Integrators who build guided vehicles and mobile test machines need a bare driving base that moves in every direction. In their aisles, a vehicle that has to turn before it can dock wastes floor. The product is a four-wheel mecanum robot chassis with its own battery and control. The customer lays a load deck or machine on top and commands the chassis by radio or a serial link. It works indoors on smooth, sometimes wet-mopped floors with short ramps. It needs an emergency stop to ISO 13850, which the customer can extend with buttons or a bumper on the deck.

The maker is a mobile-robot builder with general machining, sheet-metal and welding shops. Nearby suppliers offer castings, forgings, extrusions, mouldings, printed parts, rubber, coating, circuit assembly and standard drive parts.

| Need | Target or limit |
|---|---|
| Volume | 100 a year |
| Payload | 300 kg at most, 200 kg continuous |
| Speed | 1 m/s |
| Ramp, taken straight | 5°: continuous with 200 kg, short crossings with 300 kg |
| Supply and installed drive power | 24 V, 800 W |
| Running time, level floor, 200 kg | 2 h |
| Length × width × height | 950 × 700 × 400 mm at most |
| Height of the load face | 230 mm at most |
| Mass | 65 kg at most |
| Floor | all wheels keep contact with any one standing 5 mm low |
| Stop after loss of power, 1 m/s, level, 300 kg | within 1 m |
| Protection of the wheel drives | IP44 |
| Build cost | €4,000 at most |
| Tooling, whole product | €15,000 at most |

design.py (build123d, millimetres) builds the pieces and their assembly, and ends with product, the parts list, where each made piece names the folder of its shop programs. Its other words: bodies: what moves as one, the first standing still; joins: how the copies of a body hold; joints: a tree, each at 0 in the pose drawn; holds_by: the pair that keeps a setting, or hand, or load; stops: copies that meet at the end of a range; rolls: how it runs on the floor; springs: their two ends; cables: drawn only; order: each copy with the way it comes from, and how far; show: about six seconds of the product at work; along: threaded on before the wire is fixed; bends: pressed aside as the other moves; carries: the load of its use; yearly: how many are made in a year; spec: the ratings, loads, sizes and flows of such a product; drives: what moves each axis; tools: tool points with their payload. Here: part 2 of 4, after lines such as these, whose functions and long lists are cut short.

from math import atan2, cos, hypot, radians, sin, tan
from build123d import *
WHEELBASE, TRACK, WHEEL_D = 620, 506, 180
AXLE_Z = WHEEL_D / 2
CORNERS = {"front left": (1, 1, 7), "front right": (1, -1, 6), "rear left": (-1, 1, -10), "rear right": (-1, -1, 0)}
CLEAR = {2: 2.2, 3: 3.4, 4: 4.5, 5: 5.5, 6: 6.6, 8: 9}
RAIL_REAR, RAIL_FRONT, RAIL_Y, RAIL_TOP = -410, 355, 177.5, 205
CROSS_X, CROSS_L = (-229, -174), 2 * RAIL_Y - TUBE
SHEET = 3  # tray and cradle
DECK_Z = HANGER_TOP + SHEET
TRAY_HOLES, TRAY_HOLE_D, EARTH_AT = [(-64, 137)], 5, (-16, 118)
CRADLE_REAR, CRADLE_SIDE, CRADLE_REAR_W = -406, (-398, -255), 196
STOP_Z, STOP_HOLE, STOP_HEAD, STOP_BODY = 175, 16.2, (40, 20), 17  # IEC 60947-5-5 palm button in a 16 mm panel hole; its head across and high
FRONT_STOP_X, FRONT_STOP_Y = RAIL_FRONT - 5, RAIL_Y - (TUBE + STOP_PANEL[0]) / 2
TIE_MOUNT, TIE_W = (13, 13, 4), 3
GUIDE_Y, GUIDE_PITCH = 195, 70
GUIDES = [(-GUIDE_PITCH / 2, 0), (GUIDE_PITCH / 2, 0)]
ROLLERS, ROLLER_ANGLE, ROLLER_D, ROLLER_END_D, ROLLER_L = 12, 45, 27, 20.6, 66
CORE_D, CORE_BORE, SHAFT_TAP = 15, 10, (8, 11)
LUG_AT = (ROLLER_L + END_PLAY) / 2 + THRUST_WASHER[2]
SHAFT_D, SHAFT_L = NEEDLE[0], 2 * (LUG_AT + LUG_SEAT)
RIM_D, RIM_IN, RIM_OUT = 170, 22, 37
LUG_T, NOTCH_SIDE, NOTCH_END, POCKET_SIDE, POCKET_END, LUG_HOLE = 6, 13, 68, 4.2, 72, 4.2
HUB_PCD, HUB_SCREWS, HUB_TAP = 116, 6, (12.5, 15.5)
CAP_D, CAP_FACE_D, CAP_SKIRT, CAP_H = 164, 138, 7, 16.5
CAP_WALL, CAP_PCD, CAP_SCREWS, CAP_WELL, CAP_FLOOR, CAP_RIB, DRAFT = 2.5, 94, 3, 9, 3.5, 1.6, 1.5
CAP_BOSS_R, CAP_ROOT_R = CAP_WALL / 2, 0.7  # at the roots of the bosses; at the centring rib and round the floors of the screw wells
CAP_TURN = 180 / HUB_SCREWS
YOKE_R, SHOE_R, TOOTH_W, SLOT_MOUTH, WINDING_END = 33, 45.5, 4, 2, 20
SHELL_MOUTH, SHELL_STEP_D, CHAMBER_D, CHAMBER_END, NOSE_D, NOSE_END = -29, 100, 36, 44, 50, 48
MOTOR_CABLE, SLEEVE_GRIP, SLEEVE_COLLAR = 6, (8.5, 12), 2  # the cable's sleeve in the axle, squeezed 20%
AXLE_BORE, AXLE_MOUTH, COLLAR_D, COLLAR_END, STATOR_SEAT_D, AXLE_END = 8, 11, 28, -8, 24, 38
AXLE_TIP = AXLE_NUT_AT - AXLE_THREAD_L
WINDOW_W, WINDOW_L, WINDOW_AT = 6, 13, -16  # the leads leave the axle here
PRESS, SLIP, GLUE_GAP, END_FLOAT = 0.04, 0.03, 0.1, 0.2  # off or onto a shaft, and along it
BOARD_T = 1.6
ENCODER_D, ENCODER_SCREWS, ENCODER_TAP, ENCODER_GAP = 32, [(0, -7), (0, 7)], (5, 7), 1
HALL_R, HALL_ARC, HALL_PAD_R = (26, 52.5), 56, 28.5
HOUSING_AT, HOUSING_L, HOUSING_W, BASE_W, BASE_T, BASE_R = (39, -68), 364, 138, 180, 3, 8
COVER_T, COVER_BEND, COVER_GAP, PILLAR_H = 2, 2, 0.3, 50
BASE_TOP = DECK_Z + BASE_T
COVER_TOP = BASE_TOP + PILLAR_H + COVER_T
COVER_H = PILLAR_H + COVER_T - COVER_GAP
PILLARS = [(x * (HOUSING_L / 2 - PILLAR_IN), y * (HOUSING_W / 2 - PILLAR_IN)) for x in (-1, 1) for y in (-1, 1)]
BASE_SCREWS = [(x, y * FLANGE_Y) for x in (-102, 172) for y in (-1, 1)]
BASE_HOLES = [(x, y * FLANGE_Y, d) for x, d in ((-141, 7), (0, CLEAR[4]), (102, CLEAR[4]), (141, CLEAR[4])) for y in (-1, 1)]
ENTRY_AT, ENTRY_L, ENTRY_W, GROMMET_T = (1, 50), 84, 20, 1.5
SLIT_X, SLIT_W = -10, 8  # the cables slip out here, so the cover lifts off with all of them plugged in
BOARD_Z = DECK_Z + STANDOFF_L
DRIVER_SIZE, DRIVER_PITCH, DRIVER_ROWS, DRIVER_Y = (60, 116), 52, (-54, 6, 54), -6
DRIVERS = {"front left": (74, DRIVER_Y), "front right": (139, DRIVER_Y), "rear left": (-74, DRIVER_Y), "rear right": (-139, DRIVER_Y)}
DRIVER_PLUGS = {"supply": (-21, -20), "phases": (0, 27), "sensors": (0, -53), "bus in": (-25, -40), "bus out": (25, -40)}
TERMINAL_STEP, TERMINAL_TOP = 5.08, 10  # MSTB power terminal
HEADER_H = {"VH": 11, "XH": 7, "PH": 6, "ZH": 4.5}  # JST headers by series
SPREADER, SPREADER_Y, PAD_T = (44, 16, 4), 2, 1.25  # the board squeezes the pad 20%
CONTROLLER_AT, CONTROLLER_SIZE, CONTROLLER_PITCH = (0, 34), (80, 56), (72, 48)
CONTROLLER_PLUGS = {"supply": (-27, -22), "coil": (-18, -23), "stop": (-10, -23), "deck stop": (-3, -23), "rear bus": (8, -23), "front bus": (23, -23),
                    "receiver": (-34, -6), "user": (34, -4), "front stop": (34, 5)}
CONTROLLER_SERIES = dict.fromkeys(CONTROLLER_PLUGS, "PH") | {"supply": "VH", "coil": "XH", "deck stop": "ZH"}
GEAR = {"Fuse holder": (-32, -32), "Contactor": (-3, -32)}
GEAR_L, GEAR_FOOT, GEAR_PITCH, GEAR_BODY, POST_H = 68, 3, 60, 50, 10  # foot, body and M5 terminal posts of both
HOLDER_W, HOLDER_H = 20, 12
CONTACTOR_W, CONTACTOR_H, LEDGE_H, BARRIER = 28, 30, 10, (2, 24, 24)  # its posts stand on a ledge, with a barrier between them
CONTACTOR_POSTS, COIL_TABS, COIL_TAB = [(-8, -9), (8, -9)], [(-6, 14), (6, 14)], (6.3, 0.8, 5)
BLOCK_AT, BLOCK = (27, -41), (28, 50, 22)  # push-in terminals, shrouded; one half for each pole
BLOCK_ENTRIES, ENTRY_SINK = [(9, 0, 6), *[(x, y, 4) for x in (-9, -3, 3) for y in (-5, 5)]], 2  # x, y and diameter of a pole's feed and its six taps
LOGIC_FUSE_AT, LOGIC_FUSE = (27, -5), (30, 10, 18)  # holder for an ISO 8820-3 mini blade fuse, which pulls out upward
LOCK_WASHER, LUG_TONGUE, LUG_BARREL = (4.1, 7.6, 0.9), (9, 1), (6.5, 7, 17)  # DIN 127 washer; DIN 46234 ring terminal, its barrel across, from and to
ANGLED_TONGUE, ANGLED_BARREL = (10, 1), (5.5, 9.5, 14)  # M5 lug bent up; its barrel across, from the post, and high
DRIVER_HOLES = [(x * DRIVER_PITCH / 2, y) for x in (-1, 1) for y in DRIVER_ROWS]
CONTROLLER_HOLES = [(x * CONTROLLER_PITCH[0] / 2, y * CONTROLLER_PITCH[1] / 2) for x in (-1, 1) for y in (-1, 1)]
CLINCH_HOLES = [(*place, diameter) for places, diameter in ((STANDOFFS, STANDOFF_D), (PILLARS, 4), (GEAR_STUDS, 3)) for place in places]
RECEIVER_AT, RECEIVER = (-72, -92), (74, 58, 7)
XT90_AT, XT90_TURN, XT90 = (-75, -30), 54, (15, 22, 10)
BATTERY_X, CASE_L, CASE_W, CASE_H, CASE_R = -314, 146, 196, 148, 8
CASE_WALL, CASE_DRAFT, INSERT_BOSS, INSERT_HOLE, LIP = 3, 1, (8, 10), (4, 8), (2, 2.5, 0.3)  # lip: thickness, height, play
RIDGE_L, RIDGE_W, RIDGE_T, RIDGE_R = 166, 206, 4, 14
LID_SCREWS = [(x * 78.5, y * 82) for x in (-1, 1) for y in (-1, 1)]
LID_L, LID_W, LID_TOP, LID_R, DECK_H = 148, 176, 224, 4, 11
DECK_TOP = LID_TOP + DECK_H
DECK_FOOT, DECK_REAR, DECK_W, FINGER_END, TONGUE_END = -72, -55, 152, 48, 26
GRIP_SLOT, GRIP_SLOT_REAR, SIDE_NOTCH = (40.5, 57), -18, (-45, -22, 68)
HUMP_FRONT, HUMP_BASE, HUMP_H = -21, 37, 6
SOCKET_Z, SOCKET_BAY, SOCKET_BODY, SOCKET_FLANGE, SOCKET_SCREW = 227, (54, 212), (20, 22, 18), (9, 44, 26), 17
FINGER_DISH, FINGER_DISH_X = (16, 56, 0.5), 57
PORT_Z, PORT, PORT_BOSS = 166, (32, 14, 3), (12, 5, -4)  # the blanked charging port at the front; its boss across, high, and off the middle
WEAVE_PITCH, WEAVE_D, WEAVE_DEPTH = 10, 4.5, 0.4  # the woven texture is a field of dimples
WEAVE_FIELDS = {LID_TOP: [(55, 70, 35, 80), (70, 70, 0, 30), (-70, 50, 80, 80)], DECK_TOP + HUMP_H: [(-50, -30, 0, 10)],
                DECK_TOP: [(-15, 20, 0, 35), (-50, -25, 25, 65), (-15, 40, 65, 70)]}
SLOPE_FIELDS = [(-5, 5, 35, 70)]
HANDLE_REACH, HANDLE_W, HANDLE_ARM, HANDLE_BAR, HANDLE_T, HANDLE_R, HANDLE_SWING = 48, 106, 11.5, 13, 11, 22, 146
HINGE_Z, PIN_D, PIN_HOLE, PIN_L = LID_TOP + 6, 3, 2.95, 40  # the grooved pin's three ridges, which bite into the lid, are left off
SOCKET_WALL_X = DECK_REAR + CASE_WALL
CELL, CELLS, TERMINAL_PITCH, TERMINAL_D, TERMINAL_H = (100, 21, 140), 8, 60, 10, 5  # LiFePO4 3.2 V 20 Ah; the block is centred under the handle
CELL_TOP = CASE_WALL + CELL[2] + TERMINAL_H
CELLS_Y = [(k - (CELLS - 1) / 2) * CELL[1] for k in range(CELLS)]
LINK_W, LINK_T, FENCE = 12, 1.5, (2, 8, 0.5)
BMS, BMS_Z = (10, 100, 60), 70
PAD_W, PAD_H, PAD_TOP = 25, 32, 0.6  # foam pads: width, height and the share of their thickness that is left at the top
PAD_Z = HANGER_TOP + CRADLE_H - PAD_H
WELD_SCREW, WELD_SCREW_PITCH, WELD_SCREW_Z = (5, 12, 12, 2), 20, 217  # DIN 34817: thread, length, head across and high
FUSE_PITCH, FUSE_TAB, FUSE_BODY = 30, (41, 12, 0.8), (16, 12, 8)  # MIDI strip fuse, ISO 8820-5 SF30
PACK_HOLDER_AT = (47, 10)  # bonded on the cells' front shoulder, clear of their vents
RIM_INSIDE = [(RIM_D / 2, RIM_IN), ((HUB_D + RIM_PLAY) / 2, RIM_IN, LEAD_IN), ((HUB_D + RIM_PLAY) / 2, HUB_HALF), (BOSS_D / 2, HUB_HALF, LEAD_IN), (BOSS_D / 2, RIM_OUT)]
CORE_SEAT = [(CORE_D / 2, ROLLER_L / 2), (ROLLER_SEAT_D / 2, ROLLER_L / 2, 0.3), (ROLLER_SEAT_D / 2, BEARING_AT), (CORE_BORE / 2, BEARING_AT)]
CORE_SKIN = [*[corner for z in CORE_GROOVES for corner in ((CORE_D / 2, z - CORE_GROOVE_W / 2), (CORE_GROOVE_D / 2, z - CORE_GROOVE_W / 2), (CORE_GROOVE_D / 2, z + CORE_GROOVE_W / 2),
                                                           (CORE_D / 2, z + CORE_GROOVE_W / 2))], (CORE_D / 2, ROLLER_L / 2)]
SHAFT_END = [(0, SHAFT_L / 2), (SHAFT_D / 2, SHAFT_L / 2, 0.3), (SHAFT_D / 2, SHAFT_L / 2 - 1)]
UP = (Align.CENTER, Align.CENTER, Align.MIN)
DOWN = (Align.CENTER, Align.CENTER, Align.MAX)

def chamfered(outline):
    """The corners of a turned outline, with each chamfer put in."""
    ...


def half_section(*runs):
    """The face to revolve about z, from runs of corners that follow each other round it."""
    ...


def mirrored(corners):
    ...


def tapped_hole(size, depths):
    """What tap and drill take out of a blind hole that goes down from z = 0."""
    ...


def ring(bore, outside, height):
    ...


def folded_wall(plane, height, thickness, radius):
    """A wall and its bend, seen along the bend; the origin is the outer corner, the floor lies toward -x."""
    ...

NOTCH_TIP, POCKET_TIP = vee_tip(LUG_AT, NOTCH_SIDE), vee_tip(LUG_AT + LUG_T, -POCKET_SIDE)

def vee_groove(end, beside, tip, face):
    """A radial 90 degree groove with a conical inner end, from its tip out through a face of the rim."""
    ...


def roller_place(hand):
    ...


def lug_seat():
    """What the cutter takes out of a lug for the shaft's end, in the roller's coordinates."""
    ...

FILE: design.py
def make_rim(hand):
    with BuildPart() as part:
        revolve(half_section(chamfered(RIM_INSIDE), [(RIM_D / 2, RIM_OUT)]), Axis.Z)
        with PolarLocations(0, ROLLERS):
            add(vee_groove(NOTCH_END, hand * NOTCH_TIP[0], NOTCH_TIP[1], RIM_IN), mode=Mode.SUBTRACT)
            add(vee_groove(POCKET_END, hand * POCKET_TIP[0], POCKET_TIP[1], RIM_OUT), mode=Mode.SUBTRACT)
            with Locations(roller_place(hand)):
                add(lug_seat(), mode=Mode.SUBTRACT)
            with Locations(roller_place(hand) * Pos(0, 0, LUG_AT + LUG_T / 2)):
                Cylinder(LUG_HOLE / 2, LUG_T + 1, mode=Mode.SUBTRACT)
        with Locations((0, 0, RIM_OUT)):
            with PolarLocations(HUB_PCD / 2, HUB_SCREWS):
                Hole(CLEAR[4] / 2)
            with PolarLocations(CAP_PCD / 2, CAP_SCREWS, CAP_TURN):
                Hole(4 / 2)
    return part.part


def make_right_hand_rim():
    return make_rim(1)


def make_left_hand_rim():
    return make_rim(-1)


def drafted(radius, height):
    return radius + height * sin(radians(DRAFT))


def cap_outside():
    """The cap as the mould's cavity sees it: solid, with its three screw wells."""
    with BuildPart(mode=Mode.PRIVATE) as part:
        revolve(half_section([(0, 0), (CAP_D / 2, 0), (drafted(CAP_D / 2, -CAP_SKIRT), CAP_SKIRT), (CAP_FACE_D / 2, CAP_H), (0, CAP_H)]), Axis.Z)
        fillet([e for e in part.edges().filter_by(GeomType.CIRCLE) if e.center().Z > 1], 4)
        with PolarLocations(CAP_PCD / 2, CAP_SCREWS, CAP_TURN):
            Cone(CLEAR[4] / 2, drafted(CLEAR[4] / 2, CAP_FLOOR), CAP_FLOOR, align=UP, mode=Mode.SUBTRACT)
            with Locations((0, 0, CAP_FLOOR)):
                Cone(CAP_WELL / 2, drafted(CAP_WELL / 2, CAP_H), CAP_H, align=UP, mode=Mode.SUBTRACT)
        fillet([e for e in part.edges().filter_by(GeomType.CIRCLE) if abs(e.radius - CAP_WELL / 2) < 0.01], CAP_ROOT_R)
    return part.part


def make_wheel_cap():
    height, pilot = CAP_H - CAP_WALL, NOSE_D / 2 + 0.15
    with BuildPart(mode=Mode.PRIVATE) as room:
        revolve(half_section([(0, 0), (CAP_D / 2 - CAP_WALL, 0), (drafted(CAP_D / 2 - CAP_WALL, -CAP_SKIRT), CAP_SKIRT - 1.3), (CAP_FACE_D / 2 - 0.8, height), (0, height)]), Axis.Z)
        fillet([e for e in room.edges().filter_by(GeomType.CIRCLE) if e.center().Z > 1], 2)
        with PolarLocations(CAP_PCD / 2, CAP_SCREWS, CAP_TURN):
            Cone(CAP_WELL / 2 + 2, drafted(CAP_WELL / 2 + 2, height), height, align=UP, mode=Mode.SUBTRACT)
        revolve(half_section([(pilot + 0.2, 6), (pilot + CAP_RIB - 0.2, 6), (pilot + CAP_RIB, height), (pilot, height)]), Axis.Z, mode=Mode.SUBTRACT)  # centres on the shell's nose
        roots = room.edges().filter_by(GeomType.CIRCLE).group_by(Axis.Z)[-1]
        fillet([e for e in roots if e.radius < CAP_WELL], CAP_BOSS_R)
        fillet([e for e in roots if CAP_WELL < e.radius < CAP_PCD / 2], CAP_ROOT_R)
    with BuildPart() as part:
        add(cap_outside())
        add(room.part, mode=Mode.SUBTRACT)
    return part.part


def make_roller_core():
    with BuildPart() as part:
        revolve(half_section(CORE_SKIN, chamfered(CORE_SEAT), mirrored(chamfered(CORE_SEAT)), mirrored(CORE_SKIN)), Axis.Z)
    return part.part


def make_roller_tread():
    with BuildPart() as part:
        with BuildSketch(Plane.XZ):
            with BuildLine():
                crown = ThreePointArc((ROLLER_END_D / 2, -ROLLER_L / 2), (ROLLER_D / 2, 0), (ROLLER_END_D / 2, ROLLER_L / 2))
                Polyline(crown @ 1, *CORE_SKIN[::-1], *mirrored(CORE_SKIN)[::-1], crown @ 0)
            make_face()
        revolve(axis=Axis.Z)
    return part.part


def make_roller_shaft():
    with BuildPart() as part:
        revolve(half_section(chamfered(SHAFT_END), mirrored(chamfered(SHAFT_END))), Axis.Z)
        with Locations(Rot(0, 0, 0), Rot(180, 0, 0)), Locations((0, 0, SHAFT_L / 2)):
            add(tapped_hole(4, SHAFT_TAP), mode=Mode.SUBTRACT)
    return part.part


# ---------------------------------------------------------------- controller housing
def make_housing_base():
    with BuildPart() as part:
        with BuildSketch():
            RectangleRounded(HOUSING_L, BASE_W, BASE_R)
            for x, y, diameter in BASE_HOLES:
                with Locations((x, y)):
                    Circle(diameter / 2, mode=Mode.SUBTRACT)
        extrude(amount=BASE_T)
        with Locations(BASE_SCREWS):
            Hole(CLEAR[4] / 2)
        for x, y, diameter in CLINCH_HOLES:
            with Locations((x, y)):
                Hole(diameter / 2)
    return part.part


def make_housing_cover():
    """Drawn upside down, as it lies on the brake."""
    bend = COVER_BEND + COVER_T
    with BuildPart() as part:
        with BuildSketch():
            Rectangle(HOUSING_L - 2 * bend, HOUSING_W - 2 * bend)
            with Locations((ENTRY_AT[0], -ENTRY_AT[1])):
                SlotOverall(ENTRY_L, ENTRY_W, mode=Mode.SUBTRACT)
        extrude(amount=COVER_T)
        for turn, reach, length in ((0, HOUSING_L, HOUSING_W), (90, HOUSING_W, HOUSING_L), (180, HOUSING_L, HOUSING_W), (270, HOUSING_W, HOUSING_L)):
            wall = Plane(Rot(0, 0, turn) * Pos(reach / 2, 0, 0) * Rot(90, 0, 0))
            extrude(folded_wall(wall, COVER_H, COVER_T, COVER_BEND), length / 2 - bend, both=True)
        with Locations((SLIT_X, -ENTRY_AT[1], 0)):
            Box(SLIT_W, HOUSING_W / 2, COVER_H, align=(Align.CENTER, Align.MAX, Align.MIN), mode=Mode.SUBTRACT)
        with Locations(PILLARS):
            Cylinder(CLEAR[4] / 2, COVER_T, align=UP, mode=Mode.SUBTRACT)
    return part.part


def make_grommet():
    with BuildPart() as part:
        with BuildSketch():
            SlotOverall(ENTRY_L + 4, ENTRY_W + 4)
            SlotOverall(ENTRY_L - 2 * GROMMET_T, ENTRY_W - 2 * GROMMET_T, mode=Mode.SUBTRACT)
        extrude(amount=COVER_T / 2 + 1, both=True)
        with BuildSketch():
            SlotOverall(ENTRY_L + 6, ENTRY_W + 6)
            SlotOverall(ENTRY_L, ENTRY_W, mode=Mode.SUBTRACT)
        extrude(amount=COVER_T / 2, both=True, mode=Mode.SUBTRACT)
        with Locations((SLIT_X - ENTRY_AT[0], ENTRY_W / 2)):
            Box(SLIT_W, ENTRY_W / 2, 4 * COVER_T, mode=Mode.SUBTRACT)
    return part.part


def make_pillar():
    with BuildPart() as part:
        with BuildSketch():
            RegularPolygon(7 / 2, 6, major_radius=False)
        extrude(amount=PILLAR_H)
        with Locations(Pos(0, 0, PILLAR_H), Rot(180, 0, 0)):
            Cylinder(4 / 2, 10, align=DOWN, mode=Mode.SUBTRACT)
    return part.part


def make_board(size, holes):
    with BuildPart() as part:
        Box(*size, BOARD_T, align=UP)
        with Locations(holes):
            Hole(3.2 / 2)
    return part.part


def make_driver_board():
    return make_board(DRIVER_SIZE, DRIVER_HOLES)


def make_controller_board():
    return make_board(CONTROLLER_SIZE, CONTROLLER_HOLES)


def make_heat_spreader():
    with BuildPart() as part:
        Box(*SPREADER, align=UP)
    return part.part


def make_thermal_pad():
    with BuildPart() as part:
        Box(*SPREADER[:2], PAD_T, align=UP)
    return part.part


def switchgear_base(width, height, posts):
    """A body on a foot with two fixing holes, and its terminal posts."""
    with BuildPart(mode=Mode.PRIVATE) as base:
        with BuildSketch():
            RectangleRounded(width, GEAR_L, 4)
        extrude(amount=GEAR_FOOT)
        with GridLocations(0, GEAR_PITCH, 1, 2):
            Hole(CLEAR[3] / 2)
        with BuildSketch():
            RectangleRounded(width, GEAR_BODY, 2)
        extrude(amount=height)
        with Locations([(x, y, height) for x, y in posts]):
            Cylinder(5 / 2, POST_H, align=UP)
    return base.part


HOLDER_POSTS = [(0, FUSE_PITCH / 2), (0, -FUSE_PITCH / 2)]


def make_fuse_holder():
    # Its clip-on cover is left off
    with BuildPart() as part:
        add(switchgear_base(HOLDER_W, HOLDER_H, HOLDER_POSTS))
        with Locations((0, 0, HOLDER_H)):
            Box(FUSE_BODY[1] + 1, FUSE_BODY[0] + 1, FUSE_BODY[2] / 2, align=DOWN, mode=Mode.SUBTRACT)
    return part.part


def make_strip_fuse():
    with BuildPart() as part:
        with BuildSketch():
            RectangleRounded(FUSE_TAB[1], FUSE_TAB[0], 3)
            with Locations(HOLDER_POSTS):
                Circle(5.3 / 2, mode=Mode.SUBTRACT)
        extrude(amount=FUSE_TAB[2])
        with Locations((0, 0, FUSE_TAB[2] / 2)):
            Box(FUSE_BODY[1], FUSE_BODY[0], FUSE_BODY[2])
    return part.part


def make_contactor():
    with BuildPart() as part:
        add(switchgear_base(CONTACTOR_W, LEDGE_H, CONTACTOR_POSTS))
        with BuildSketch(), Locations((0, GEAR_BODY / 2)):
            RectangleRounded(CONTACTOR_W, GEAR_BODY - BARRIER[1], 2, align=(Align.CENTER, Align.MAX))
        extrude(amount=CONTACTOR_H)
        with Locations((0, (BARRIER[1] - GEAR_BODY) / 2)):
            Box(*BARRIER, align=UP)
        with Locations([(x, y, CONTACTOR_H) for x, y in COIL_TABS]):
            Box(*COIL_TAB, align=UP)
    return part.part


def make_distribution_block():
    with BuildPart() as part:
        with BuildSketch():
            RectangleRounded(*BLOCK[:2], 2)
        extrude(amount=BLOCK[2])
        for x, y, diameter in BLOCK_ENTRIES:
            with Locations((x, y, BLOCK[2])), GridLocations(0, BLOCK[1] / 2, 1, 2):
                Hole(diameter / 2, ENTRY_SINK)
    return part.part


def make_angled_lug():
    """As crimped; the barrel stands toward +x and the lead leaves upward."""
    (width, thickness), (diameter, reach, height) = ANGLED_TONGUE, ANGLED_BARREL
    with BuildPart() as part:
        with BuildSketch():
            Circle(width / 2)
            Rectangle(reach, width / 2, align=(Align.MIN, Align.CENTER))
            Circle(5.3 / 2, mode=Mode.SUBTRACT)
        extrude(amount=thickness)
        with Locations((reach, 0)):
            Cylinder(diameter / 2, height, align=UP)
    return part.part


def make_logic_fuse():
    length, width, height = LOGIC_FUSE
    with BuildPart() as part:
        Box(length, width, height / 2, align=UP)
        Box(length / 2, width, height, align=UP)
        fillet(part.edges().group_by(Axis.Z)[-1], 1.5)
    return part.part


def make_receiver():
    with BuildPart() as part:
        with BuildSketch():
            RectangleRounded(*RECEIVER[:2], 10)
        extrude(amount=RECEIVER[2])
        fillet(part.edges().group_by(Axis.Z)[-1], 5)
    return part.part


def make_xt90(male):
    """Half of the pair; the halves meet at x = 0."""
    with BuildPart() as part:
        with BuildSketch(Plane.YZ) as section:
            Rectangle(*XT90[1:])
            chamfer(section.vertices().group_by(Axis.X)[0], 2.5)
        extrude(amount=XT90[0] * (1 if male else -1))
        with BuildSketch(Plane.YZ):
            SlotOverall(XT90[1] - 5 - PRESS * male, XT90[2] - 3 - PRESS * male)
        extrude(amount=8, mode=Mode.SUBTRACT if male else Mode.ADD)
    return part.part


def make_round_plug(diameter, length):
    with BuildPart() as part:
        revolve(half_section([(0, 0), (diameter / 2 - 1, 0), (diameter / 2, 1), (diameter / 2, length * 0.6), (diameter / 2 - 1.5, length * 0.6), (diameter / 2 - 3, length), (0, length)]), Axis.Z)
    return part.part


def make_small_plug():
    with BuildPart() as part:
        Box(9, 8, 5)
        with Locations((0, 0, 2.5)):
            Box(6, 2.5, 1, align=UP)
    return part.part


def make_marker_flag(cable):
    with BuildPart() as part:
        with BuildSketch(Plane.YZ):
            Circle(cable / 2 + 0.4)
            Rectangle(cable / 2 + 11, 0.6, align=(Align.MAX, Align.CENTER))
            Circle(cable / 2, mode=Mode.SUBTRACT)
        extrude(amount=7, both=True)
    return part.part


def make_cable_tie():
    """A tie on its self-adhesive mount; the origin lies on the cable, which runs along x."""
    with BuildPart() as part:
        with BuildSketch(Plane.XY.offset(-MOTOR_CABLE / 2)):
            RectangleRounded(*TIE_MOUNT[:2], 1.5)
        extrude(amount=-TIE_MOUNT[2])
        with BuildSketch(Plane.YZ):
            Circle(MOTOR_CABLE / 2 + 1.1)
            with Locations((MOTOR_CABLE / 2 + 2, 0)):
                Rectangle(4, 4)
            Circle(MOTOR_CABLE / 2 + 0.05, mode=Mode.SUBTRACT)
        extrude(amount=TIE_W / 2, both=True)
    return part.part


def make_ring_terminal():
    """As crimped; the lead leaves toward +x."""
    (width, thickness), (diameter, start, end) = LUG_TONGUE, LUG_BARREL
    with BuildPart() as part:
        with BuildSketch():
            Circle(width / 2)
            Rectangle(start + 2, width / 2, align=(Align.MIN, Align.CENTER))
            Circle(4.3 / 2, mode=Mode.SUBTRACT)
        extrude(amount=thickness)
        with Locations(Plane.YZ * Pos(0, diameter / 2 + 0.2, start)):
            Cylinder(diameter / 2, end - start, align=UP)
    return part.part


# ---------------------------------------------------------------- battery
def downward(z):
    return Plane((0, 0, z), x_dir=(1, 0, 0), z_dir=(0, 0, -1))


def case_form(inset):
    with BuildPart(mode=Mode.PRIVATE) as form:
        with BuildSketch(downward(CASE_H)):
            RectangleRounded(CASE_L - 2 * inset, CASE_W - 2 * inset, CASE_R - inset)
        extrude(amount=CASE_H - inset, taper=CASE_DRAFT)
        fillet(form.edges().group_by(Axis.Z)[0], 1.5 * CASE_WALL - inset)
    return form.part


def case_outside():
    """The case as a solid, with its flange and four bosses."""
    with BuildPart(mode=Mode.PRIVATE) as part:
        add(case_form(0))
        with BuildSketch(downward(CASE_H)):
            RectangleRounded(RIDGE_L, RIDGE_W, RIDGE_R)
        extrude(amount=RIDGE_T, taper=CASE_DRAFT)
        with BuildSketch(downward(CASE_H)):
            with Locations(LID_SCREWS):
                Circle(INSERT_BOSS[0] / 2)
            with GridLocations(0, 2 * LID_SCREWS[-1][1], 1, 2):
                Rectangle(2 * LID_SCREWS[-1][0], CASE_WALL * 0.6)  # ties the bosses to the wall
        extrude(amount=INSERT_BOSS[1], taper=CASE_DRAFT)
    return part.part


def case_room():
    """The room for the cells, less their fence, and the holes for the inserts."""
    thickness, height, play = FENCE
    length, width = CELL[0] + 2 * play, CELLS * CELL[1] + 2 * play
    with BuildPart(mode=Mode.PRIVATE) as room:
        add(case_form(CASE_WALL))
        with BuildSketch(Plane.XY.offset(CASE_WALL)):
            RectangleRounded(length + 2 * thickness, width + 2 * thickness, 1 + thickness)
            RectangleRounded(length, width, 1, mode=Mode.SUBTRACT)
        extrude(amount=height, taper=CASE_DRAFT, mode=Mode.SUBTRACT)
        with Locations([(x, y, CASE_H) for x, y in LID_SCREWS]):
            Cylinder(INSERT_HOLE[0] / 2, INSERT_HOLE[1], align=DOWN)
    return room.part


def make_battery_case():
    with BuildPart() as part:
        add(case_outside())
        add(case_room(), mode=Mode.SUBTRACT)
    return part.part

def deck_outline(inset):
    """The raised deck of the lid: a tongue inside the handle and a finger on each side of it."""
    slot_y, slot_w = sum(GRIP_SLOT) / 2, GRIP_SLOT[1] - GRIP_SLOT[0] + 2 * inset
    ahead, side = (Align.MIN, Align.CENTER), DECK_W / 2 - inset
    with BuildSketch(Plane.XY.offset(LID_TOP - inset), mode=Mode.PRIVATE) as deck:
        with Locations((DECK_FOOT + inset, 0)):
            Rectangle(FINGER_END - DECK_FOOT - 2 * inset, 2 * side, align=ahead)
        with Locations([(GRIP_SLOT_REAR - inset, y * slot_y) for y in (-1, 1)]):
            RectangleRounded(LID_L, slot_w, 5 + inset, align=ahead, mode=Mode.SUBTRACT)
        with Locations((TONGUE_END - inset, 0)):
            Rectangle(LID_L, 2 * slot_y, align=ahead, mode=Mode.SUBTRACT)
        with Locations([(SIDE_NOTCH[0] - inset, y * DECK_W / 2) for y in (-1, 1)]):
            RectangleRounded(SIDE_NOTCH[1] - SIDE_NOTCH[0] + 2 * inset, DECK_W - 2 * (SIDE_NOTCH[2] - inset), 1 + inset, align=ahead, mode=Mode.SUBTRACT)
        fillet([v for v in deck.vertices() if v.X > TONGUE_END - inset - 1], 8 - inset)
        fillet([v for v in deck.vertices() if abs(v.Y) > side - 0.01 and v.X < 0], 4 - inset)
    return deck.sketch


def weave(plane, fields):
    """The dimples of the lid's texture on one face; each field gives x from and to and y from and to, for both sides."""
    steps = range(-int(LID_W / WEAVE_PITCH), int(LID_W / WEAVE_PITCH) + 1)
    spots = [(i * WEAVE_PITCH / 2, j * WEAVE_PITCH / 2) for i in steps for j in steps if (i + j) % 2 == 0]
    with BuildSketch(plane, mode=Mode.PRIVATE) as dimples:
        with Locations([(x, y) for x, y in spots if any(x0 <= x <= x1 and y0 <= abs(y) <= y1 for x0, x1, y0, y1 in fields)]):
            RegularPolygon(WEAVE_D / 2, 4)
    return dimples.sketch


def lid_form(inset):
    """The lid's tower with its deck and the hump over the socket; set in by one wall, it is the room inside."""
    spread, slope = (LID_TOP - CASE_H) * tan(radians(CASE_DRAFT)) - inset, atan2(DECK_H, DECK_REAR - DECK_FOOT)
    shoulder = inset * tan(radians(45 / 2))
    with BuildPart(mode=Mode.PRIVATE) as deck:
        extrude(deck_outline(inset), DECK_H, taper=CASE_DRAFT)
        split(bisect_by=Plane((DECK_REAR, 0, DECK_TOP), z_dir=(-sin(slope), 0, cos(slope))).offset(-inset), keep=Keep.BOTTOM)
    with BuildPart(mode=Mode.PRIVATE) as form:
        with BuildSketch(Plane.XY.offset(CASE_H)):
            RectangleRounded(LID_L + 2 * spread, LID_W + 2 * spread, LID_R + spread)
        extrude(amount=LID_TOP - CASE_H - inset, taper=CASE_DRAFT)
        if not inset:
            fillet(form.edges().group_by(Axis.Z)[-1], 1.5)
        add(deck.part)
        with BuildSketch(Plane.XY.offset(DECK_TOP - inset)), Locations((HUMP_FRONT - shoulder, 0)):
            Rectangle(HUMP_FRONT - DECK_REAR + HUMP_H, HUMP_BASE - 2 * shoulder, align=(Align.MAX, Align.CENTER))
        extrude(amount=HUMP_H, taper=45)
    return form.part


def socket_bay():
    """The bay at the rear, the socket's window and its screw holes."""
    width, floor = SOCKET_BAY
    flare = LID_L / 2 * tan(radians(CASE_DRAFT))
    with BuildPart(mode=Mode.PRIVATE) as bay:
        with BuildSketch(Plane.YZ.offset(DECK_REAR - LID_L / 2)), Locations((0, floor - flare)):
            Rectangle(width + 2 * flare, DECK_TOP + 2 * (HUMP_H + flare) - floor, align=(Align.CENTER, Align.MIN))
        extrude(amount=LID_L / 2, taper=CASE_DRAFT)
        with BuildSketch(Plane.YZ.offset(DECK_REAR)), Locations((0, SOCKET_Z)):
            RectangleRounded(SOCKET_BODY[1] + 1, SOCKET_BODY[2] + 1, 0.8)
            with GridLocations(2 * SOCKET_SCREW, 0, 2, 1):
                Circle(CLEAR[3] / 2)
        extrude(amount=CASE_WALL + 1, taper=CASE_DRAFT)
    return bay.part


def lid_outside():
    """The lid as a solid, with flange, locating lips, charging port and texture."""
    thickness, height, play = LIP
    inset = CASE_WALL + play
    with BuildPart(mode=Mode.PRIVATE) as part:
        with BuildSketch(Plane.XY.offset(CASE_H)):
            RectangleRounded(RIDGE_L, RIDGE_W, RIDGE_R)
        extrude(amount=RIDGE_T, taper=CASE_DRAFT)
        fillet(part.edges().group_by(Axis.Z)[-1], 1.5)
        with Locations(LID_SCREWS):
            Hole(CLEAR[3] / 2)
        with BuildSketch(downward(CASE_H)):
            RectangleRounded(CASE_L - 2 * inset, CASE_W - 2 * inset, CASE_R - inset)
            RectangleRounded(CASE_L - 2 * (inset + thickness), CASE_W - 2 * (inset + thickness), CASE_R - inset - thickness, mode=Mode.SUBTRACT)
            Rectangle(CASE_L, LID_W, mode=Mode.SUBTRACT)
        extrude(amount=height)
        add(lid_form(0))
        with Locations((HANDLE_REACH - HANDLE_BAR / 2, 0, LID_TOP)):  # the handle lies on this
            Box(HANDLE_BAR / 2, HANDLE_W / 2, HINGE_Z - HANDLE_T / 2 - LID_TOP, align=UP)
        with BuildSketch(downward(LID_TOP)), Locations((FINGER_DISH_X, 0)):
            RectangleRounded(*FINGER_DISH[:2], 4)
        extrude(amount=FINGER_DISH[2], taper=60, mode=Mode.SUBTRACT)
        for z, fields in WEAVE_FIELDS.items():
            extrude(weave(Plane.XY.offset(z), fields), -WEAVE_DEPTH, mode=Mode.SUBTRACT)
        slope = Plane(((DECK_FOOT + DECK_REAR) / 2, 0, LID_TOP + DECK_H / 2), x_dir=(DECK_REAR - DECK_FOOT, 0, DECK_H), z_dir=(-DECK_H, 0, DECK_REAR - DECK_FOOT))
        extrude(weave(slope, SLOPE_FIELDS), -WEAVE_DEPTH, mode=Mode.SUBTRACT)
        with Locations(Plane.YZ * Pos(0, PORT_Z, LID_L / 2)):
            Box(*PORT, align=UP)
            with Locations((PORT_BOSS[2], 0)):
                Cylinder(PORT_BOSS[0] / 2, PORT_BOSS[1], align=UP)
    return part.part


def lid_room():
    """The room inside the lid."""
    width, floor = SOCKET_BAY
    top = DECK_TOP + HUMP_H
    with BuildPart(mode=Mode.PRIVATE) as room:
        add(lid_form(CASE_WALL))
        with BuildSketch(downward(top)), Locations((SOCKET_WALL_X + (top - SOCKET_Z) * tan(radians(CASE_DRAFT)), 0)):
            RectangleRounded(LID_L / 2, width + 2 * CASE_WALL + 1, CASE_WALL, align=(Align.MAX, Align.CENTER))
        extrude(amount=top - floor + CASE_WALL, taper=CASE_DRAFT, mode=Mode.SUBTRACT)
    return room.part


def make_battery_lid():
    with BuildPart() as part:
        add(lid_outside())
        add([lid_room(), socket_bay()], mode=Mode.SUBTRACT)
        for side in (-1, 1):
            with Locations(Pos(0, side * DECK_W / 2, HINGE_Z) * Rot(side * 90, 0, 0)):
                Cylinder(PIN_HOLE / 2, PIN_L + 1, align=UP, mode=Mode.SUBTRACT)
    return part.part


def make_battery_handle():
    with BuildPart() as part:
        with BuildSketch() as plan:
            Rectangle(HANDLE_REACH, HANDLE_W, align=(Align.MIN, Align.CENTER))
            fillet(plan.vertices().group_by(Axis.X)[-1], HANDLE_R)
            RectangleRounded(2 * (HANDLE_REACH - HANDLE_BAR), HANDLE_W - 2 * HANDLE_ARM, 10, mode=Mode.SUBTRACT)
        extrude(amount=HANDLE_T / 2, both=True)
        with Locations(Plane.XZ), Locations([(0, 0, y * (HANDLE_W - HANDLE_ARM) / 2) for y in (-1, 1)]):
            Cylinder(HANDLE_T / 2, HANDLE_ARM)
        fillet([e for e in part.edges() if e.center().X > 1 or (e.geom_type == GeomType.CIRCLE and e.center().X < 0)], 1.5)
        with Locations(Plane.XZ):
            Hole((PIN_D + 0.3) / 2)
    return part.part


def make_cell():
    with BuildPart() as part:
        with BuildSketch():
            RectangleRounded(*CELL[:2], 2)
        extrude(amount=CELL[2])
        with Locations((0, 0, CELL[2])), GridLocations(TERMINAL_PITCH, 0, 2, 1):
            Cylinder(TERMINAL_D / 2, TERMINAL_H, align=UP)
            with Locations((0, 0, TERMINAL_H)):
                Hole(4 / 2, 7)
    return part.part


def make_cell_link():
    with BuildPart() as part:
        with BuildSketch():
            SlotCenterToCenter(CELL[1], LINK_W, rotation=90)
        extrude(amount=LINK_T)
        with GridLocations(0, CELL[1], 1, 2):
            Hole(CLEAR[4] / 2)
    return part.part


def make_protection_board():
    with BuildPart() as part:
        Box(*BMS, align=(Align.MAX, Align.CENTER, Align.MIN))
        chamfer(part.edges().group_by(Axis.X)[0], 1)
    return part.part


def make_battery_socket():
    """Three-pin e-bike socket with solid copper blades for 30 A; z points out of the lid."""
    thickness, width, height = SOCKET_FLANGE
    with BuildPart() as part:
        with BuildSketch() as flange:
            Rectangle(width, height)
            chamfer(flange.vertices(), 8)
        extrude(amount=thickness)
        Box(*SOCKET_BODY[1:], SOCKET_BODY[0], align=DOWN)
        with Locations((0, 0, thickness)):
            Box(19, 14, 16, align=DOWN, mode=Mode.SUBTRACT)
            with GridLocations(2 * SOCKET_SCREW, 0, 2, 1):
                CounterBoreHole(3.2 / 2, 6.5 / 2, thickness - 3)
    return part.part


def make_battery_plug():
    """Angled plug; z points out of the socket and the lead leaves toward +x."""
    with BuildPart() as part:
        with BuildSketch(Plane.XZ):
            Polygon((-13, 0), (12, 0), (12, 23), (-5, 23), align=None)
        extrude(amount=9, both=True)
        fillet(part.edges(), 1.5)
        Box(19 + PRESS, 14 + PRESS, 15, align=DOWN)
        with Locations(Plane.YZ * Pos(0, 16, 11)):
            Cone(5.5, 4.5, 27, align=UP)
            with Locations([(0, 0, 3 + 5 * k) for k in range(4)]):
                Cylinder(6.5, 3, align=UP)
    return part.part


# ---------------------------------------------------------------- standard parts
def make_screw(size, length, head):
    """head: the outline of the head above z = 0, as radius and height."""
    with BuildPart() as part:
        revolve(half_section([(0, -length), (size * 0.4, -length), (size / 2, size * 0.1 - length)], head, [(0, head[-1][1])]), Axis.Z)
        with BuildSketch(Plane.XY.offset(head[-1][1])):
            RegularPolygon(size * (0.4 if head[-1][1] >= size else 0.3), 6, major_radius=False)
        extrude(amount=-size * 0.45, mode=Mode.SUBTRACT)
    return part.part


def make_cap_screw(size, length):
    head = {2: 3.8, 4: 7, 5: 8.5, 8: 13}[size] / 2
    return make_screw(size, length, [(size / 2, 0), (head, 0), (head, size * 0.9), (head * 0.9, size)])


def make_button_screw(size, length):
    head = {3: 5.7, 4: 7.6, 6: 10.5}[size] / 2
    return make_screw(size, length, [(size / 2, 0), (head, 0), (head, size * 0.08), (head * 0.9, size * 0.22), (head * 0.42, size * 0.55)])


def make_set_screw(size, length):
    return make_screw(size, length, [(size / 2, 0)])


def make_weld_screw(size, length, head, height):
    with BuildPart() as part:
        Cylinder(size / 2, length, align=DOWN)
        chamfer(part.edges().sort_by(Axis.Z)[0], size / 10)
        Cylinder(head / 2, height, align=UP)
    return part.part


def make_nut(size, flats, height):
    with BuildPart() as part:
        with BuildSketch():
            RegularPolygon(flats / 2, 6, major_radius=False)
        extrude(amount=height)
        revolve(half_section([(size / 2, 0), (flats / 2, 0), (flats * 0.6, flats * 0.06), (flats * 0.6, height - flats * 0.06), (flats / 2, height), (size / 2, height)]), Axis.Z, mode=Mode.INTERSECT)
    return part.part


def make_lock_nut(size, flats, height, collar):
    with BuildPart() as part:
        add(make_nut(size, flats, height))
        with Locations((0, 0, height)):
            Cone(flats * 0.47, flats * 0.4, collar, align=UP)
        Hole(size / 2)
    return part.part


def make_flange_nut(size, flats, height, flange):
    with BuildPart() as part:
        add(make_nut(size, flats, height))
        Cylinder(flange / 2, 1, align=UP)
        Hole(size / 2)
    return part.part


def make_pin(diameter, length):
    with BuildPart() as part:
        Cylinder(diameter / 2, length, align=UP)
        chamfer(part.edges().filter_by(GeomType.CIRCLE), diameter / 10)
    return part.part


def make_insert(size, outside, length):
    with BuildPart() as part:
        Cylinder(outside / 2, length, align=DOWN)
        Hole(size / 2)
    return part.part


def make_inner_ring(bore, outside, width, inner):
    return ring(bore, inner, width)


def make_outer_ring(bore, outside, width, inner):
    shield, race = inner / 2 + 0.05, inner / 2 + (outside - inner) * 0.28
    with BuildPart() as part:
        revolve(half_section([(shield, 0.3), (race, 0.3), (race, 0), (outside / 2, 0), (outside / 2, width), (race, width), (race, width - 0.3), (shield, width - 0.3)]), Axis.Z)
    return part.part


# ---------------------------------------------------------------- places
FLIP = Rot(180, 0, 0)
ENDS = (Location(), FLIP)
MODULES = [Pos(ahead * WHEELBASE / 2, 0, 0) * Rot(0, 0, 90 - 90 * left) for ahead, left, _ in CORNERS.values()]
HANDS = [ahead * left for ahead, left, _ in CORNERS.values()]
RODS = [module * Pos(x, GUIDE_Y, 0) for module in MODULES for x, _ in GUIDES]
AXLES = [module * Location(Plane((0, TRACK / 2, AXLE_Z), x_dir=(0, 0, 1), z_dir=(0, 1, 0))) for module in MODULES]
HUBS = [axle * Rot(0, 0, left * turn) for axle, (_, left, turn) in zip(AXLES, CORNERS.values())]
SPINDLES = [hub * Rot(0, 0, 360 * k / ROLLERS) * roller_place(hand) for hub, hand in zip(HUBS, HANDS) for k in range(ROLLERS)]
HOUSING = Pos(*HOUSING_AT, 0)
BATTERY = Pos(BATTERY_X, 0, DECK_Z)
SOCKET = BATTERY * Location(Plane((DECK_REAR, 0, SOCKET_Z), x_dir=(0, -1, 0), z_dir=(-1, 0, 0)))
XT90_PLACE = Pos(*XT90_AT, COVER_TOP + XT90[2] / 2) * Rot(0, 0, XT90_TURN)
LINKS = [((-1) ** k * TERMINAL_PITCH / 2, (CELLS_Y[k] + CELLS_Y[k + 1]) / 2) for k in range(CELLS - 1)]
LINK_SCREWS = [(x, y + side * CELL[1] / 2) for x, y in LINKS for side in (-1, 1)]
POLES = [(-TERMINAL_PITCH / 2, y) for y in (CELLS_Y[0], CELLS_Y[-1])]
HOLDERS = {"main": HOUSING * Pos(*GEAR["Fuse holder"], BASE_TOP), "pack": BATTERY * Pos(*PACK_HOLDER_AT, CELL_TOP - TERMINAL_H)}
CONTACTOR, DISTRIBUTION, LOGIC_FUSE_PLACE = (HOUSING * Pos(*at, BASE_TOP) for at in (GEAR["Contactor"], BLOCK_AT, LOGIC_FUSE_AT))
POST_LUGS = {**{f"{name} fuse {end}": place * Pos(x, y, HOLDER_H + FUSE_TAB[2]) * Rot(0, 0, turn) for name, place in HOLDERS.items() for end, (x, y), turn in zip(("in", "out"), HOLDER_POSTS, (90, -90))},
             **{"contactor " + end: CONTACTOR * Pos(x, y, LEDGE_H) * Rot(0, 0, -90) for end, (x, y) in zip(("in", "out"), CONTACTOR_POSTS)}}
LUGS = {"earth": Pos(*EARTH_AT, DECK_Z) * Rot(0, 0, -80), "minus": BATTERY * Pos(*POLES[0], CELL_TOP) * Rot(0, 0, 180), "plus": BATTERY * Pos(*POLES[1], CELL_TOP)}
# Where each lock washer lies, by the screw that it locks.
LOCKED = {"Base screw": [HOUSING * Pos(x, y, BASE_TOP) for x, y in BASE_SCREWS], "Earth screw": [LUGS["earth"] * Pos(0, 0, LUG_TONGUE[1])],
          "Link screw": [BATTERY * Pos(x, y, CELL_TOP + LINK_T) for x, y in LINK_SCREWS],
          "Pole screw": [LUGS[pole] * Pos(0, 0, LUG_TONGUE[1]) for pole in ("minus", "plus")]}
ON_WASHER = Pos(0, 0, LOCK_WASHER[2])
PAD_PLACE = Pos(0, PAD_W / 2, PAD_Z) * Rot(90, 0, 0)
STOP_PLACES = [Pos(CRADLE_REAR, 0, STOP_Z), Pos(FRONT_STOP_X, FRONT_STOP_Y, STOP_Z) * Rot(0, 0, 180)]  # rear and front
WELD_SCREWS = [Pos(CRADLE_REAR + SHEET, y * WELD_SCREW_PITCH / 2, WELD_SCREW_Z) * Rot(0, 90, 0) for y in (1, -1)]


def point(place, x=0, y=0, z=0):
    return [round(v, 3) for v in (place * Pos(x, y, z)).position]


def way(place, x=0, y=0, z=1):
    return [round(v, 6) for v in (place * Pos(x, y, z)).position - place.position]


# ---------------------------------------------------------------- harness
BATTERY_LEAD, MAIN_LEAD, CORE_WIRE = 8.5, 3.4, 2  # the battery's lead holds two main leads of 4 mm2
BLACK, RED, YELLOW, BLUE, GREEN, WHITE, PINK = (colour + " rubber" for colour in ("black", "#d8352a", "#e8d23a", "#2c48b0", "#2a9a5a", "white", "#c8386a"))
DOWNWARD, AHEAD, ASTERN, LEFT, RIGHT = (0, 0, -1), (1, 0, 0), (-1, 0, 0), (0, 1, 0), (0, -1, 0)


def cable(diameter, finish, *stations):
    """A station is x, y, z on the frame, with a heading or a body's name after it where one is needed."""
    spots, through = [Vector(*station[:3]) for station in stations], []
    for k, station in enumerate(stations):
        legs = [b - a for a, b in zip(spots[max(k - 1, 0):k + 1], spots[max(k - 1, 0) + 1:k + 2])]
        natural = sum((leg / leg.length ** 2 for leg in legs), Vector())
        heading = next((Vector(*extra) for extra in station[3:] if not isinstance(extra, str)), natural).normalized()
        body = next((extra for extra in station[3:] if isinstance(extra, str)), "frame")
        through.append([body, list(station[:3]), [round(v, 3) for v in heading]])
    return {"d": diameter, "finish": finish, "through": through}


def along(start, end):
    """A place at start whose z points to end."""
    return Location(Plane(start, z_dir=Vector(*end) - Vector(*start)))


def tag(spot, heading):
    """A place on a level cable whose x runs along it."""
    return Location(Plane(spot, x_dir=heading, z_dir=(0, 0, 1)))


def plug_at(board, plug, height=HEADER_H["PH"]):
    return HOUSING_AT[0] + board[0] + plug[0], HOUSING_AT[1] + board[1] + plug[1], BOARD_Z + BOARD_T + height


def barrel_at(name):
    return point(POST_LUGS[name], ANGLED_BARREL[1], 0, ANGLED_BARREL[2])


def entry_at(pole, number):
    """Pole 0 is plus; entry 0 is the feed."""
    x, y, _ = BLOCK_ENTRIES[number]
    return point(DISTRIBUTION, x, y + (pole - 0.5) * BLOCK[1] / 2, BLOCK[2] - ENTRY_SINK)


def lug_at(name, sign=1):
    return (*point(LUGS[name], LUG_BARREL[2], 0, LUG_BARREL[0] / 2 + 0.2), way(LUGS[name], sign, 0, 0))


def jumper(diameter, finish, start, end, top):
    """A lead that rises from one terminal, runs level and drops into another."""
    a, b = Vector(*start), Vector(*end)
    level = Vector(b.X - a.X, b.Y - a.Y, 0)
    radius, heading = min(level.length / 2, top - max(a.Z, b.Z)), level.normalized()
    crest = [Vector(a.X, a.Y, top) + heading * radius, Vector(b.X, b.Y, top) - heading * radius][:1 + (level.length > 2 * radius + 1)]
    rise, drop = ([(*Vector(v.X, v.Y, top - radius), (0, 0, sign))] if top - radius > v.Z + 1 else [] for v, sign in ((a, 1), (b, -1)))
    return cable(diameter, finish, (*start, (0, 0, 1)), *rise, *[(*v, tuple(heading)) for v in crest], *drop, (*end, DOWNWARD))


def fan_out(finish, start, heading, end):
    """A core that leaves its cable's jacket and drops into a plug."""
    a, b, reach = Vector(*start), Vector(*end), 9
    level = Vector(b.X - a.X, b.Y - a.Y, 0) - Vector(*heading) * reach
    return cable(CORE_WIRE, finish, (*start, heading), (*(Vector(b.X, b.Y, a.Z) - level.normalized() * reach), tuple(level)), (b.X, b.Y, a.Z - reach, DOWNWARD), (*end, DOWNWARD))


FLAG_STATIONS = [((-112, 89, 197), (1, 0.05, 0)), ((-118, -44, 156), (0.66, 0.75, 0)), ((-135, -65, 156), (0.6, 0.8, 0)), ((-131, -57, 197), (0.66, 0.75, 0)),
                 ((-116, 110, 110), (0.85, -0.5, 0))]
FLAGS = [tag(*station) * Rot(180 * (k in (0, 3)), 0, 0) for k, station in enumerate(FLAG_STATIONS)]
FLAG = [(*spot, heading) for spot, heading in FLAG_STATIONS]
INLINE_SIZE, INLINE_ENDS = (15, 46), ((-88, 96, DECK_Z + 7.5), (-42, 96, DECK_Z + 7.5))
INLINE = along(*INLINE_ENDS)
USER_PLUG_SIZE = (15, 30)
USER_PLUGS = [along((151, 29, DECK_Z + 7.5), (169, 53, DECK_Z + 7.5)), along((124, 11, BASE_TOP + 7.5), (94, 15, BASE_TOP + 7.5))]
SIGNAL_PLUGS = [Pos(x, y, z) * Rot(0, 0, turn) for x, y, z, turn in ((-28, 79, DECK_Z + 2.5, 45), (106, 77, DECK_Z + 2.5, 90), (50, 95, 124, 0))]
LOGIC_FUSE_ENDS = [point(LOGIC_FUSE_PLACE, end * LOGIC_FUSE[0] * 3 / 8, 0, LOGIC_FUSE[2] / 2) for end in (1, -1)]
LEAD_MARKER = (BATTERY_LEAD, BATTERY_LEAD + 1, 5)
LEAD_START, MARKER_AT = point(SOCKET, 38, 0, SOCKET_FLANGE[0] + 16), point(SOCKET, 48, 0, SOCKET_FLANGE[0] + 16)
TIE_H = TIE_MOUNT[2] + MOTOR_CABLE / 2
# Where each motor cable, the user's harness and the front stop button's lead is tied down: on what, where and which way it runs.
TIE_STATIONS = [("Tray-1", (163, 164, DECK_Z + TIE_H), ASTERN), ("Housing cover-1", (192, -21, COVER_TOP + TIE_H), (-0.92, 0.38, 0)), ("Cross member-2", (CROSS_X[1], 86, RAIL_TOP + TIE_H), AHEAD),
                ("Cross member-2", (CROSS_X[1], -102, RAIL_TOP + TIE_H), (0.8, 0.6, 0)), ("Tray-1", (84, 98, DECK_Z + TIE_H), ASTERN),
                ("Tray-1", (235, 112, DECK_Z + TIE_H), (-0.95, -0.3, 0))]
TIES = [tag(spot, heading) for _, spot, heading in TIE_STATIONS]
TIE = [[(*point(place, end * TIE_MOUNT[0] / 3), way(place, 1, 0, 0)) for end in (-1, 1)] for place in TIES]

# Each motor cable from the frame onward: over or under the members, through the cover's slot, to its driver.
MOTOR_RUNS = {
    "front left": [(303, 160, 92), (286, 153, 94), (262, 154, 95), (220, 157, 95), *TIE[0], (123, 161, 97), (88, 133, 102), (60, 103, 112), (34, 80, 124), (28, 48, 143),
                   (36, 14, 162), (46, -17, 142, (0.2, -0.15, -1)), (70, -20, 121, AHEAD), (85, -20, 121, AHEAD)],
    "front right": [(310, -134, 95), (289, -90, 117), (247, -49, 143), *TIE[1], (135, -3, 150), (87, -11, 158), (52, -38, 153), (22, -82, 148), (-7, -136, 149),
                    (-44, -161, 150), (-84, -162, 150), (-130, -150, 151), (-152, -115, 154), FLAG[2], FLAG[1], (-92, -17, 157), (-60, 14, 158), (-16, 28, 162), (22, 10, 166),
                    (54, -13, 142, (0.5, -0.1, -1)), (84, -13, 124, AHEAD), (150, -13, 122, AHEAD)],
    "rear left": [(-296, 153, 94), (-262, 130, 108), (-222, 108, 146), (-203, 91, 188, (0.2, -0.25, 1)), *TIE[2], (-144, 88, 204), FLAG[0], (-88, 87, 192), (-62, 74, 172), (-20, 58, 152), (14, 22, 164),
                  (34, -17, 142, (0, -0.2, -1)), (10, -22, 120, ASTERN), (-8, -22, 120, ASTERN)],
    "rear right": [(-306, -146, 93), (-287, -125, 104), (-256, -119, 122), (-220, -124, 150), (-201, -120, 186, (0.3, 0.2, 1)), *TIE[3], (-152, -81, 204), FLAG[3], (-103, -20, 184), (-62, 18, 170),
                   (-20, 34, 172), (18, 14, 172), (26, -14, 142, (-0.1, -0.1, -1)), (0, -12, 121, ASTERN), (-72, -12, 121, ASTERN)]}


def motor_cables(name, axle):
    body, inward, outward, down = name + " suspension", way(axle, z=-1), way(axle), way(axle, x=-1, z=0)
    run, driver = MOTOR_RUNS[name], DRIVERS[name]
    jacket, plane = WINDOW_AT - WINDOW_L, WINDOW_AT - 1.5

    def inner(finish, y, reach):
        return cable(1.6, finish, (*point(axle, 1, y, jacket), outward, body), (*point(axle, 1, y, plane - 6), outward, body), (*point(axle, -5, y, plane), down, body), (*point(axle, -reach, y, plane), down, body))

    phases = [plug_at(driver, (DRIVER_PLUGS["phases"][0] + TERMINAL_STEP * k, DRIVER_PLUGS["phases"][1]), TERMINAL_TOP) for k in (-1, 0, 1)]
    return [cable(MOTOR_CABLE, BLACK, (*point(axle, z=jacket), inward, body), (*point(axle, z=AXLE_TIP - 2), inward, body), *run),
            *[inner(finish, y, YOKE_R - 1.5) for finish, y in ((YELLOW, -1.8), (GREEN, 0), (BLUE, 1.8))],
            cable(1.6, WHITE, (*point(axle, -1, 0, jacket), outward, body), (*point(axle, -1, 0, plane - 8), outward, body), (*point(axle, -7, 0, plane - 2), down, body), (*point(axle, -HALL_R[0], 0, plane - 3), down, body)),
            cable(CORE_WIRE, WHITE, (*point(axle, 2.5, 0, jacket), outward, body), (*point(axle, 0, 0, AXLE_END + ENCODER_GAP), outward, body)),
            *[fan_out(finish, run[-1][:3], run[-1][3], end) for finish, end in zip((YELLOW, GREEN, BLUE, WHITE), [*phases, plug_at(driver, DRIVER_PLUGS["sensors"])])]]


TAPS = {"front left": 6, "front right": 5, "rear left": 2, "rear right": 1, "controller": 4}


def housing_wires():
    control = {name: plug_at(CONTROLLER_AT, spot, HEADER_H[CONTROLLER_SERIES[name]]) for name, spot in CONTROLLER_PLUGS.items()}
    socket = lambda name, plug, shift=0: plug_at(DRIVERS[name], (DRIVER_PLUGS[plug][0] + shift, DRIVER_PLUGS[plug][1]), TERMINAL_TOP if shift else HEADER_H["PH"])
    feeds = [jumper(2.8, finish, entry_at(pole, TAPS[name]), socket(name, "supply", TERMINAL_STEP * (pole - 0.5)), 128 + 3 * ((k + pole) % 4))
             for k, name in enumerate(DRIVERS) for pole, finish in enumerate((RED, BLACK))]
    bus = [(control["rear bus"], socket("rear left", "bus out")), (socket("rear left", "bus in"), socket("rear right", "bus in")),
           (control["front bus"], socket("front left", "bus in")), (socket("front left", "bus out"), socket("front right", "bus out"))]
    receiver_x, on_cover = [RECEIVER_AT[0] + end * RECEIVER[0] / 2 for end in (-1, 1)], COVER_TOP + 2
    jacket = (67, 16, 152, (0.4, 0.8, -0.45))  # where the user's harness begins
    front_entry = (75.5, -18, 143, (-0.2, -0.3, -1))  # where the jacket of the front stop button's lead ends
    return [*feeds, *[jumper(CORE_WIRE, BLUE, *ends, 124) for ends in bus],
            jumper(MAIN_LEAD, RED, barrel_at("main fuse out"), barrel_at("contactor in"), 131), jumper(MAIN_LEAD, RED, barrel_at("contactor out"), entry_at(0, 0), 131),
            jumper(CORE_WIRE, RED, barrel_at("contactor in"), LOGIC_FUSE_ENDS[0], 138), jumper(CORE_WIRE, RED, LOGIC_FUSE_ENDS[1], control["supply"], 118),
            jumper(CORE_WIRE, BLACK, entry_at(1, TAPS["controller"]), control["supply"], 134),
            *[jumper(CORE_WIRE, YELLOW, point(CONTACTOR, x, y, CONTACTOR_H + COIL_TAB[2]), control["coil"], 136) for x, y in COIL_TABS],
            *[cable(1.5, finish, (receiver_x[1], -80 + 2 * k, on_cover, AHEAD), (-24 - k, -62 + k, on_cover), (-2 - k, -40 + k, on_cover), (16 - k, -27 + k, 149), (20 - k, -20 + k, 138, DOWNWARD),
                    (8, -34 + 2 * k, 120), (*plug_at(CONTROLLER_AT, (CONTROLLER_PLUGS["receiver"][0], CONTROLLER_PLUGS["receiver"][1] + 2 * k)), DOWNWARD)) for k, finish in enumerate((BLUE, PINK, WHITE), -1)],
            *[cable(1.5, finish, (receiver_x[0], y + half, on_cover, ASTERN), (x + half, y + half, on_cover, ASTERN), (x, y, on_cover, RIGHT), (x + half, y - half, on_cover, AHEAD), (receiver_x[0], y - half, on_cover, AHEAD))
              for finish, x, y, half in ((PINK, -146, -105, 11), (GREEN, -132, -112, 7), (BLUE, -138, -83, 6))],  # the receiver's links
            cable(4, BLACK, (*INLINE_ENDS[1], AHEAD), (-14, 82, 108), (6, 52, 135), (30, 16, 156), (41, -20, 143, (0, -0.5, -1)), (32, -46, 125), (*control["stop"], DOWNWARD)),
            cable(6, BLACK, (*point(STOP_PLACES[1], STOP_BODY - 5, 0, -8), DOWNWARD), (328, 133, 130), (292, 125, 104), *TIE[5], (205, 92, 97), (197, 50, 104), (196, 22, 128), (184, 8, 149),
                  (135, 7, 150), (94, -2, 150), front_entry),
            cable(CORE_WIRE, BLACK, front_entry, (76, -28, 124), (*control["front stop"], DOWNWARD)),
            cable(CORE_WIRE, BLACK, (*control["deck stop"], (0, 0, 1)), (42, -42, 124), (52, -20, 142), (56, 0, 155), jacket),
            *[cable(CORE_WIRE, finish, (*plug_at(CONTROLLER_AT, (CONTROLLER_PLUGS["user"][0], CONTROLLER_PLUGS["user"][1] + 2 * k - 3)), (0, 0, 1)), (69 - 2 * k, -32 + k, 123), (70 - 5 * k, -17, 144),
                    (69 - 4 * k, 0, 155), jacket) for k, finish in enumerate((RED, YELLOW, BLUE, PINK))],
            cable(6, BLACK, jacket, (76, 31, 134), (100, 40, 112), (130, 52, 103), (138, 78, 102), (110, 98, 104), (60, 102, 104),
                  (26, 84, 102), (24, 52, 102), (56, 34, 99), (104, 33, 95), (134, 50, 93), (138, 80, 93), (112, 96, 94), *TIE[4], (56, 97, 94), (32, 80, 93), (36, 52, 93), (70, 44, 106), (112, 50, 116), (134, 92, 112))]


def supply_leads():
    xt90 = lambda x, y, sign: (*point(XT90_PLACE, x, y), way(XT90_PLACE, sign, 0, 0))
    inside = lambda x, y, z: tuple(point(BATTERY, x, y, z))
    socket_back, board_top = DECK_REAR + SOCKET_BODY[0], BMS_Z + BMS[2]
    board_x = -CELL[0] / 2 - BMS[0] / 2
    taps = [POLES[0], *[(x, y + CELL[1] / 2) for x, y in LINKS], POLES[1]]  # B0 to B8
    jacket_end, heading = (-108, -86, 182), (0.5, 0.62, -0.6)
    return [cable(BATTERY_LEAD, BLACK, (*LEAD_START, RIGHT), (*Vector(*MARKER_AT) + Vector(*RIGHT) * LEAD_MARKER[2], RIGHT), (-393, -80, 311), (-383, -110, 297), (-355, -137, 272), (-307, -152, 245), (-249, -145, 226),
                  (-188, -127, 224), (-144, -112, 208), (*jacket_end, heading)),
            *[cable(MAIN_LEAD, finish, (*jacket_end, heading), (-95 - y, -66 + y, 160), xt90(-XT90[0], y, 1)) for finish, y in ((RED, 5), (BLACK, -5))],
            cable(MAIN_LEAD, RED, xt90(XT90[0], 5, 1), (-60, 12, 160), (-42, 30, 176), (-22, 22, 178), (-10, 2, 166), (3, -14, 149), (9, -27, 133), (9, -44, 129), (7, -63, 132), (*barrel_at("main fuse in"), DOWNWARD)),
            cable(MAIN_LEAD, BLACK, xt90(XT90[0], -5, 1), (-44, 4, 152), (-18, 10, 156), (6, -3, 155), (18, -20, 139), (34, -42, 129), (64, -81, 131), (*entry_at(1, 0), DOWNWARD)),
            cable(MAIN_LEAD, RED, lug_at("plus"), inside(8, 71, 160), inside(28, 60, 178), inside(42, 46, 184), (*barrel_at("pack fuse in"), DOWNWARD)),
            cable(MAIN_LEAD, RED, (*barrel_at("pack fuse out"), (0, 0, 1)), inside(39, -10, 191), inside(14, 0, 209), (*inside(socket_back, 5, SOCKET_Z - 3), ASTERN)),
            cable(MAIN_LEAD, BLACK, lug_at("minus"), (*inside(-61, -59, 153), LEFT), (*inside(board_x, -35, board_top), DOWNWARD)),
            cable(MAIN_LEAD, BLACK, (*inside(board_x, -15, board_top), (0, 0, 1)), inside(-36, -12, 176), inside(-14, -8, 204), (*inside(socket_back, -5, SOCKET_Z - 3), ASTERN)),
            *[jumper(1.2, RED if k == CELLS else WHITE, inside(x, y, CELL_TOP + LINK_T + 3), inside(board_x, 5 * k, board_top), DECK_Z + 161 + k) for k, (x, y) in enumerate(taps)],
            cable(4, BLACK, (*point(STOP_PLACES[0], STOP_BODY - 5, 0, -8), DOWNWARD), (-394, 0, 110, DOWNWARD), (-394, 18, 92, LEFT), (-394, 85, 92, LEFT), (-378, 101, 92, AHEAD), (-250, 101, 92, AHEAD), (-222, 98, 97), (-200, 74, 120), (-180, 70, 148), (-174, 96, 158),
                  (-174, 122, 157), (-156, 135, 142), FLAG[4], (*INLINE_ENDS[0], AHEAD))]


def loose_ends():
    """The free leads of the user's harness on the tray."""
    breakout = (134, 92, 112)
    return [cable(3, YELLOW, (*breakout, (0.6, 0.8, 0)), (160, 98, 110), (180, 78, 104), (*point(USER_PLUGS[0], z=USER_PLUG_SIZE[1]), way(USER_PLUGS[0], z=-1))),
            cable(CORE_WIRE, PINK, (*breakout, (1, 0.2, 0)), (150, 70, 106), (153, 46, 104), (140, 29, 104), (112, 29, 105), (90, 32, 103, ASTERN), (81, 24, 101, RIGHT),
                  (*point(USER_PLUGS[1], z=USER_PLUG_SIZE[1]), way(USER_PLUGS[1], z=-1))),
            cable(CORE_WIRE, PINK, (*breakout, (-1, -0.4, 0.4)), (108, 96, 122), (90, 107, 124), (71, 102, 125), (*point(SIGNAL_PLUGS[2], 4.5, 2), ASTERN)),
            cable(CORE_WIRE, WHITE, (*breakout, (-0.3, -1, 0.3)), (114, 67, 124), (93, 60, 124), (76, 82, 125), (*point(SIGNAL_PLUGS[2], 4.5, -2), ASTERN)),
            cable(CORE_WIRE, BLUE, (*breakout, (-1, 0.3, 0)), (112, 98, 110), (106, 90, 98), (106, 81.5, DECK_Z + 2.5, RIGHT)),
            cable(CORE_WIRE, BLACK, (-24.8, 82.2, DECK_Z + 2.5, (1, 1, 0)), (-10, 86, 94), (8, 70, 100), (24, 52, 102)),
            cable(4, WHITE, lug_at("earth"), (-7, 78, 106), (6, 52, 122), (30, 26, 118), (64, 20, 108), (*point(USER_PLUGS[1], z=USER_PLUG_SIZE[1]), way(USER_PLUGS[1], z=-1)))]
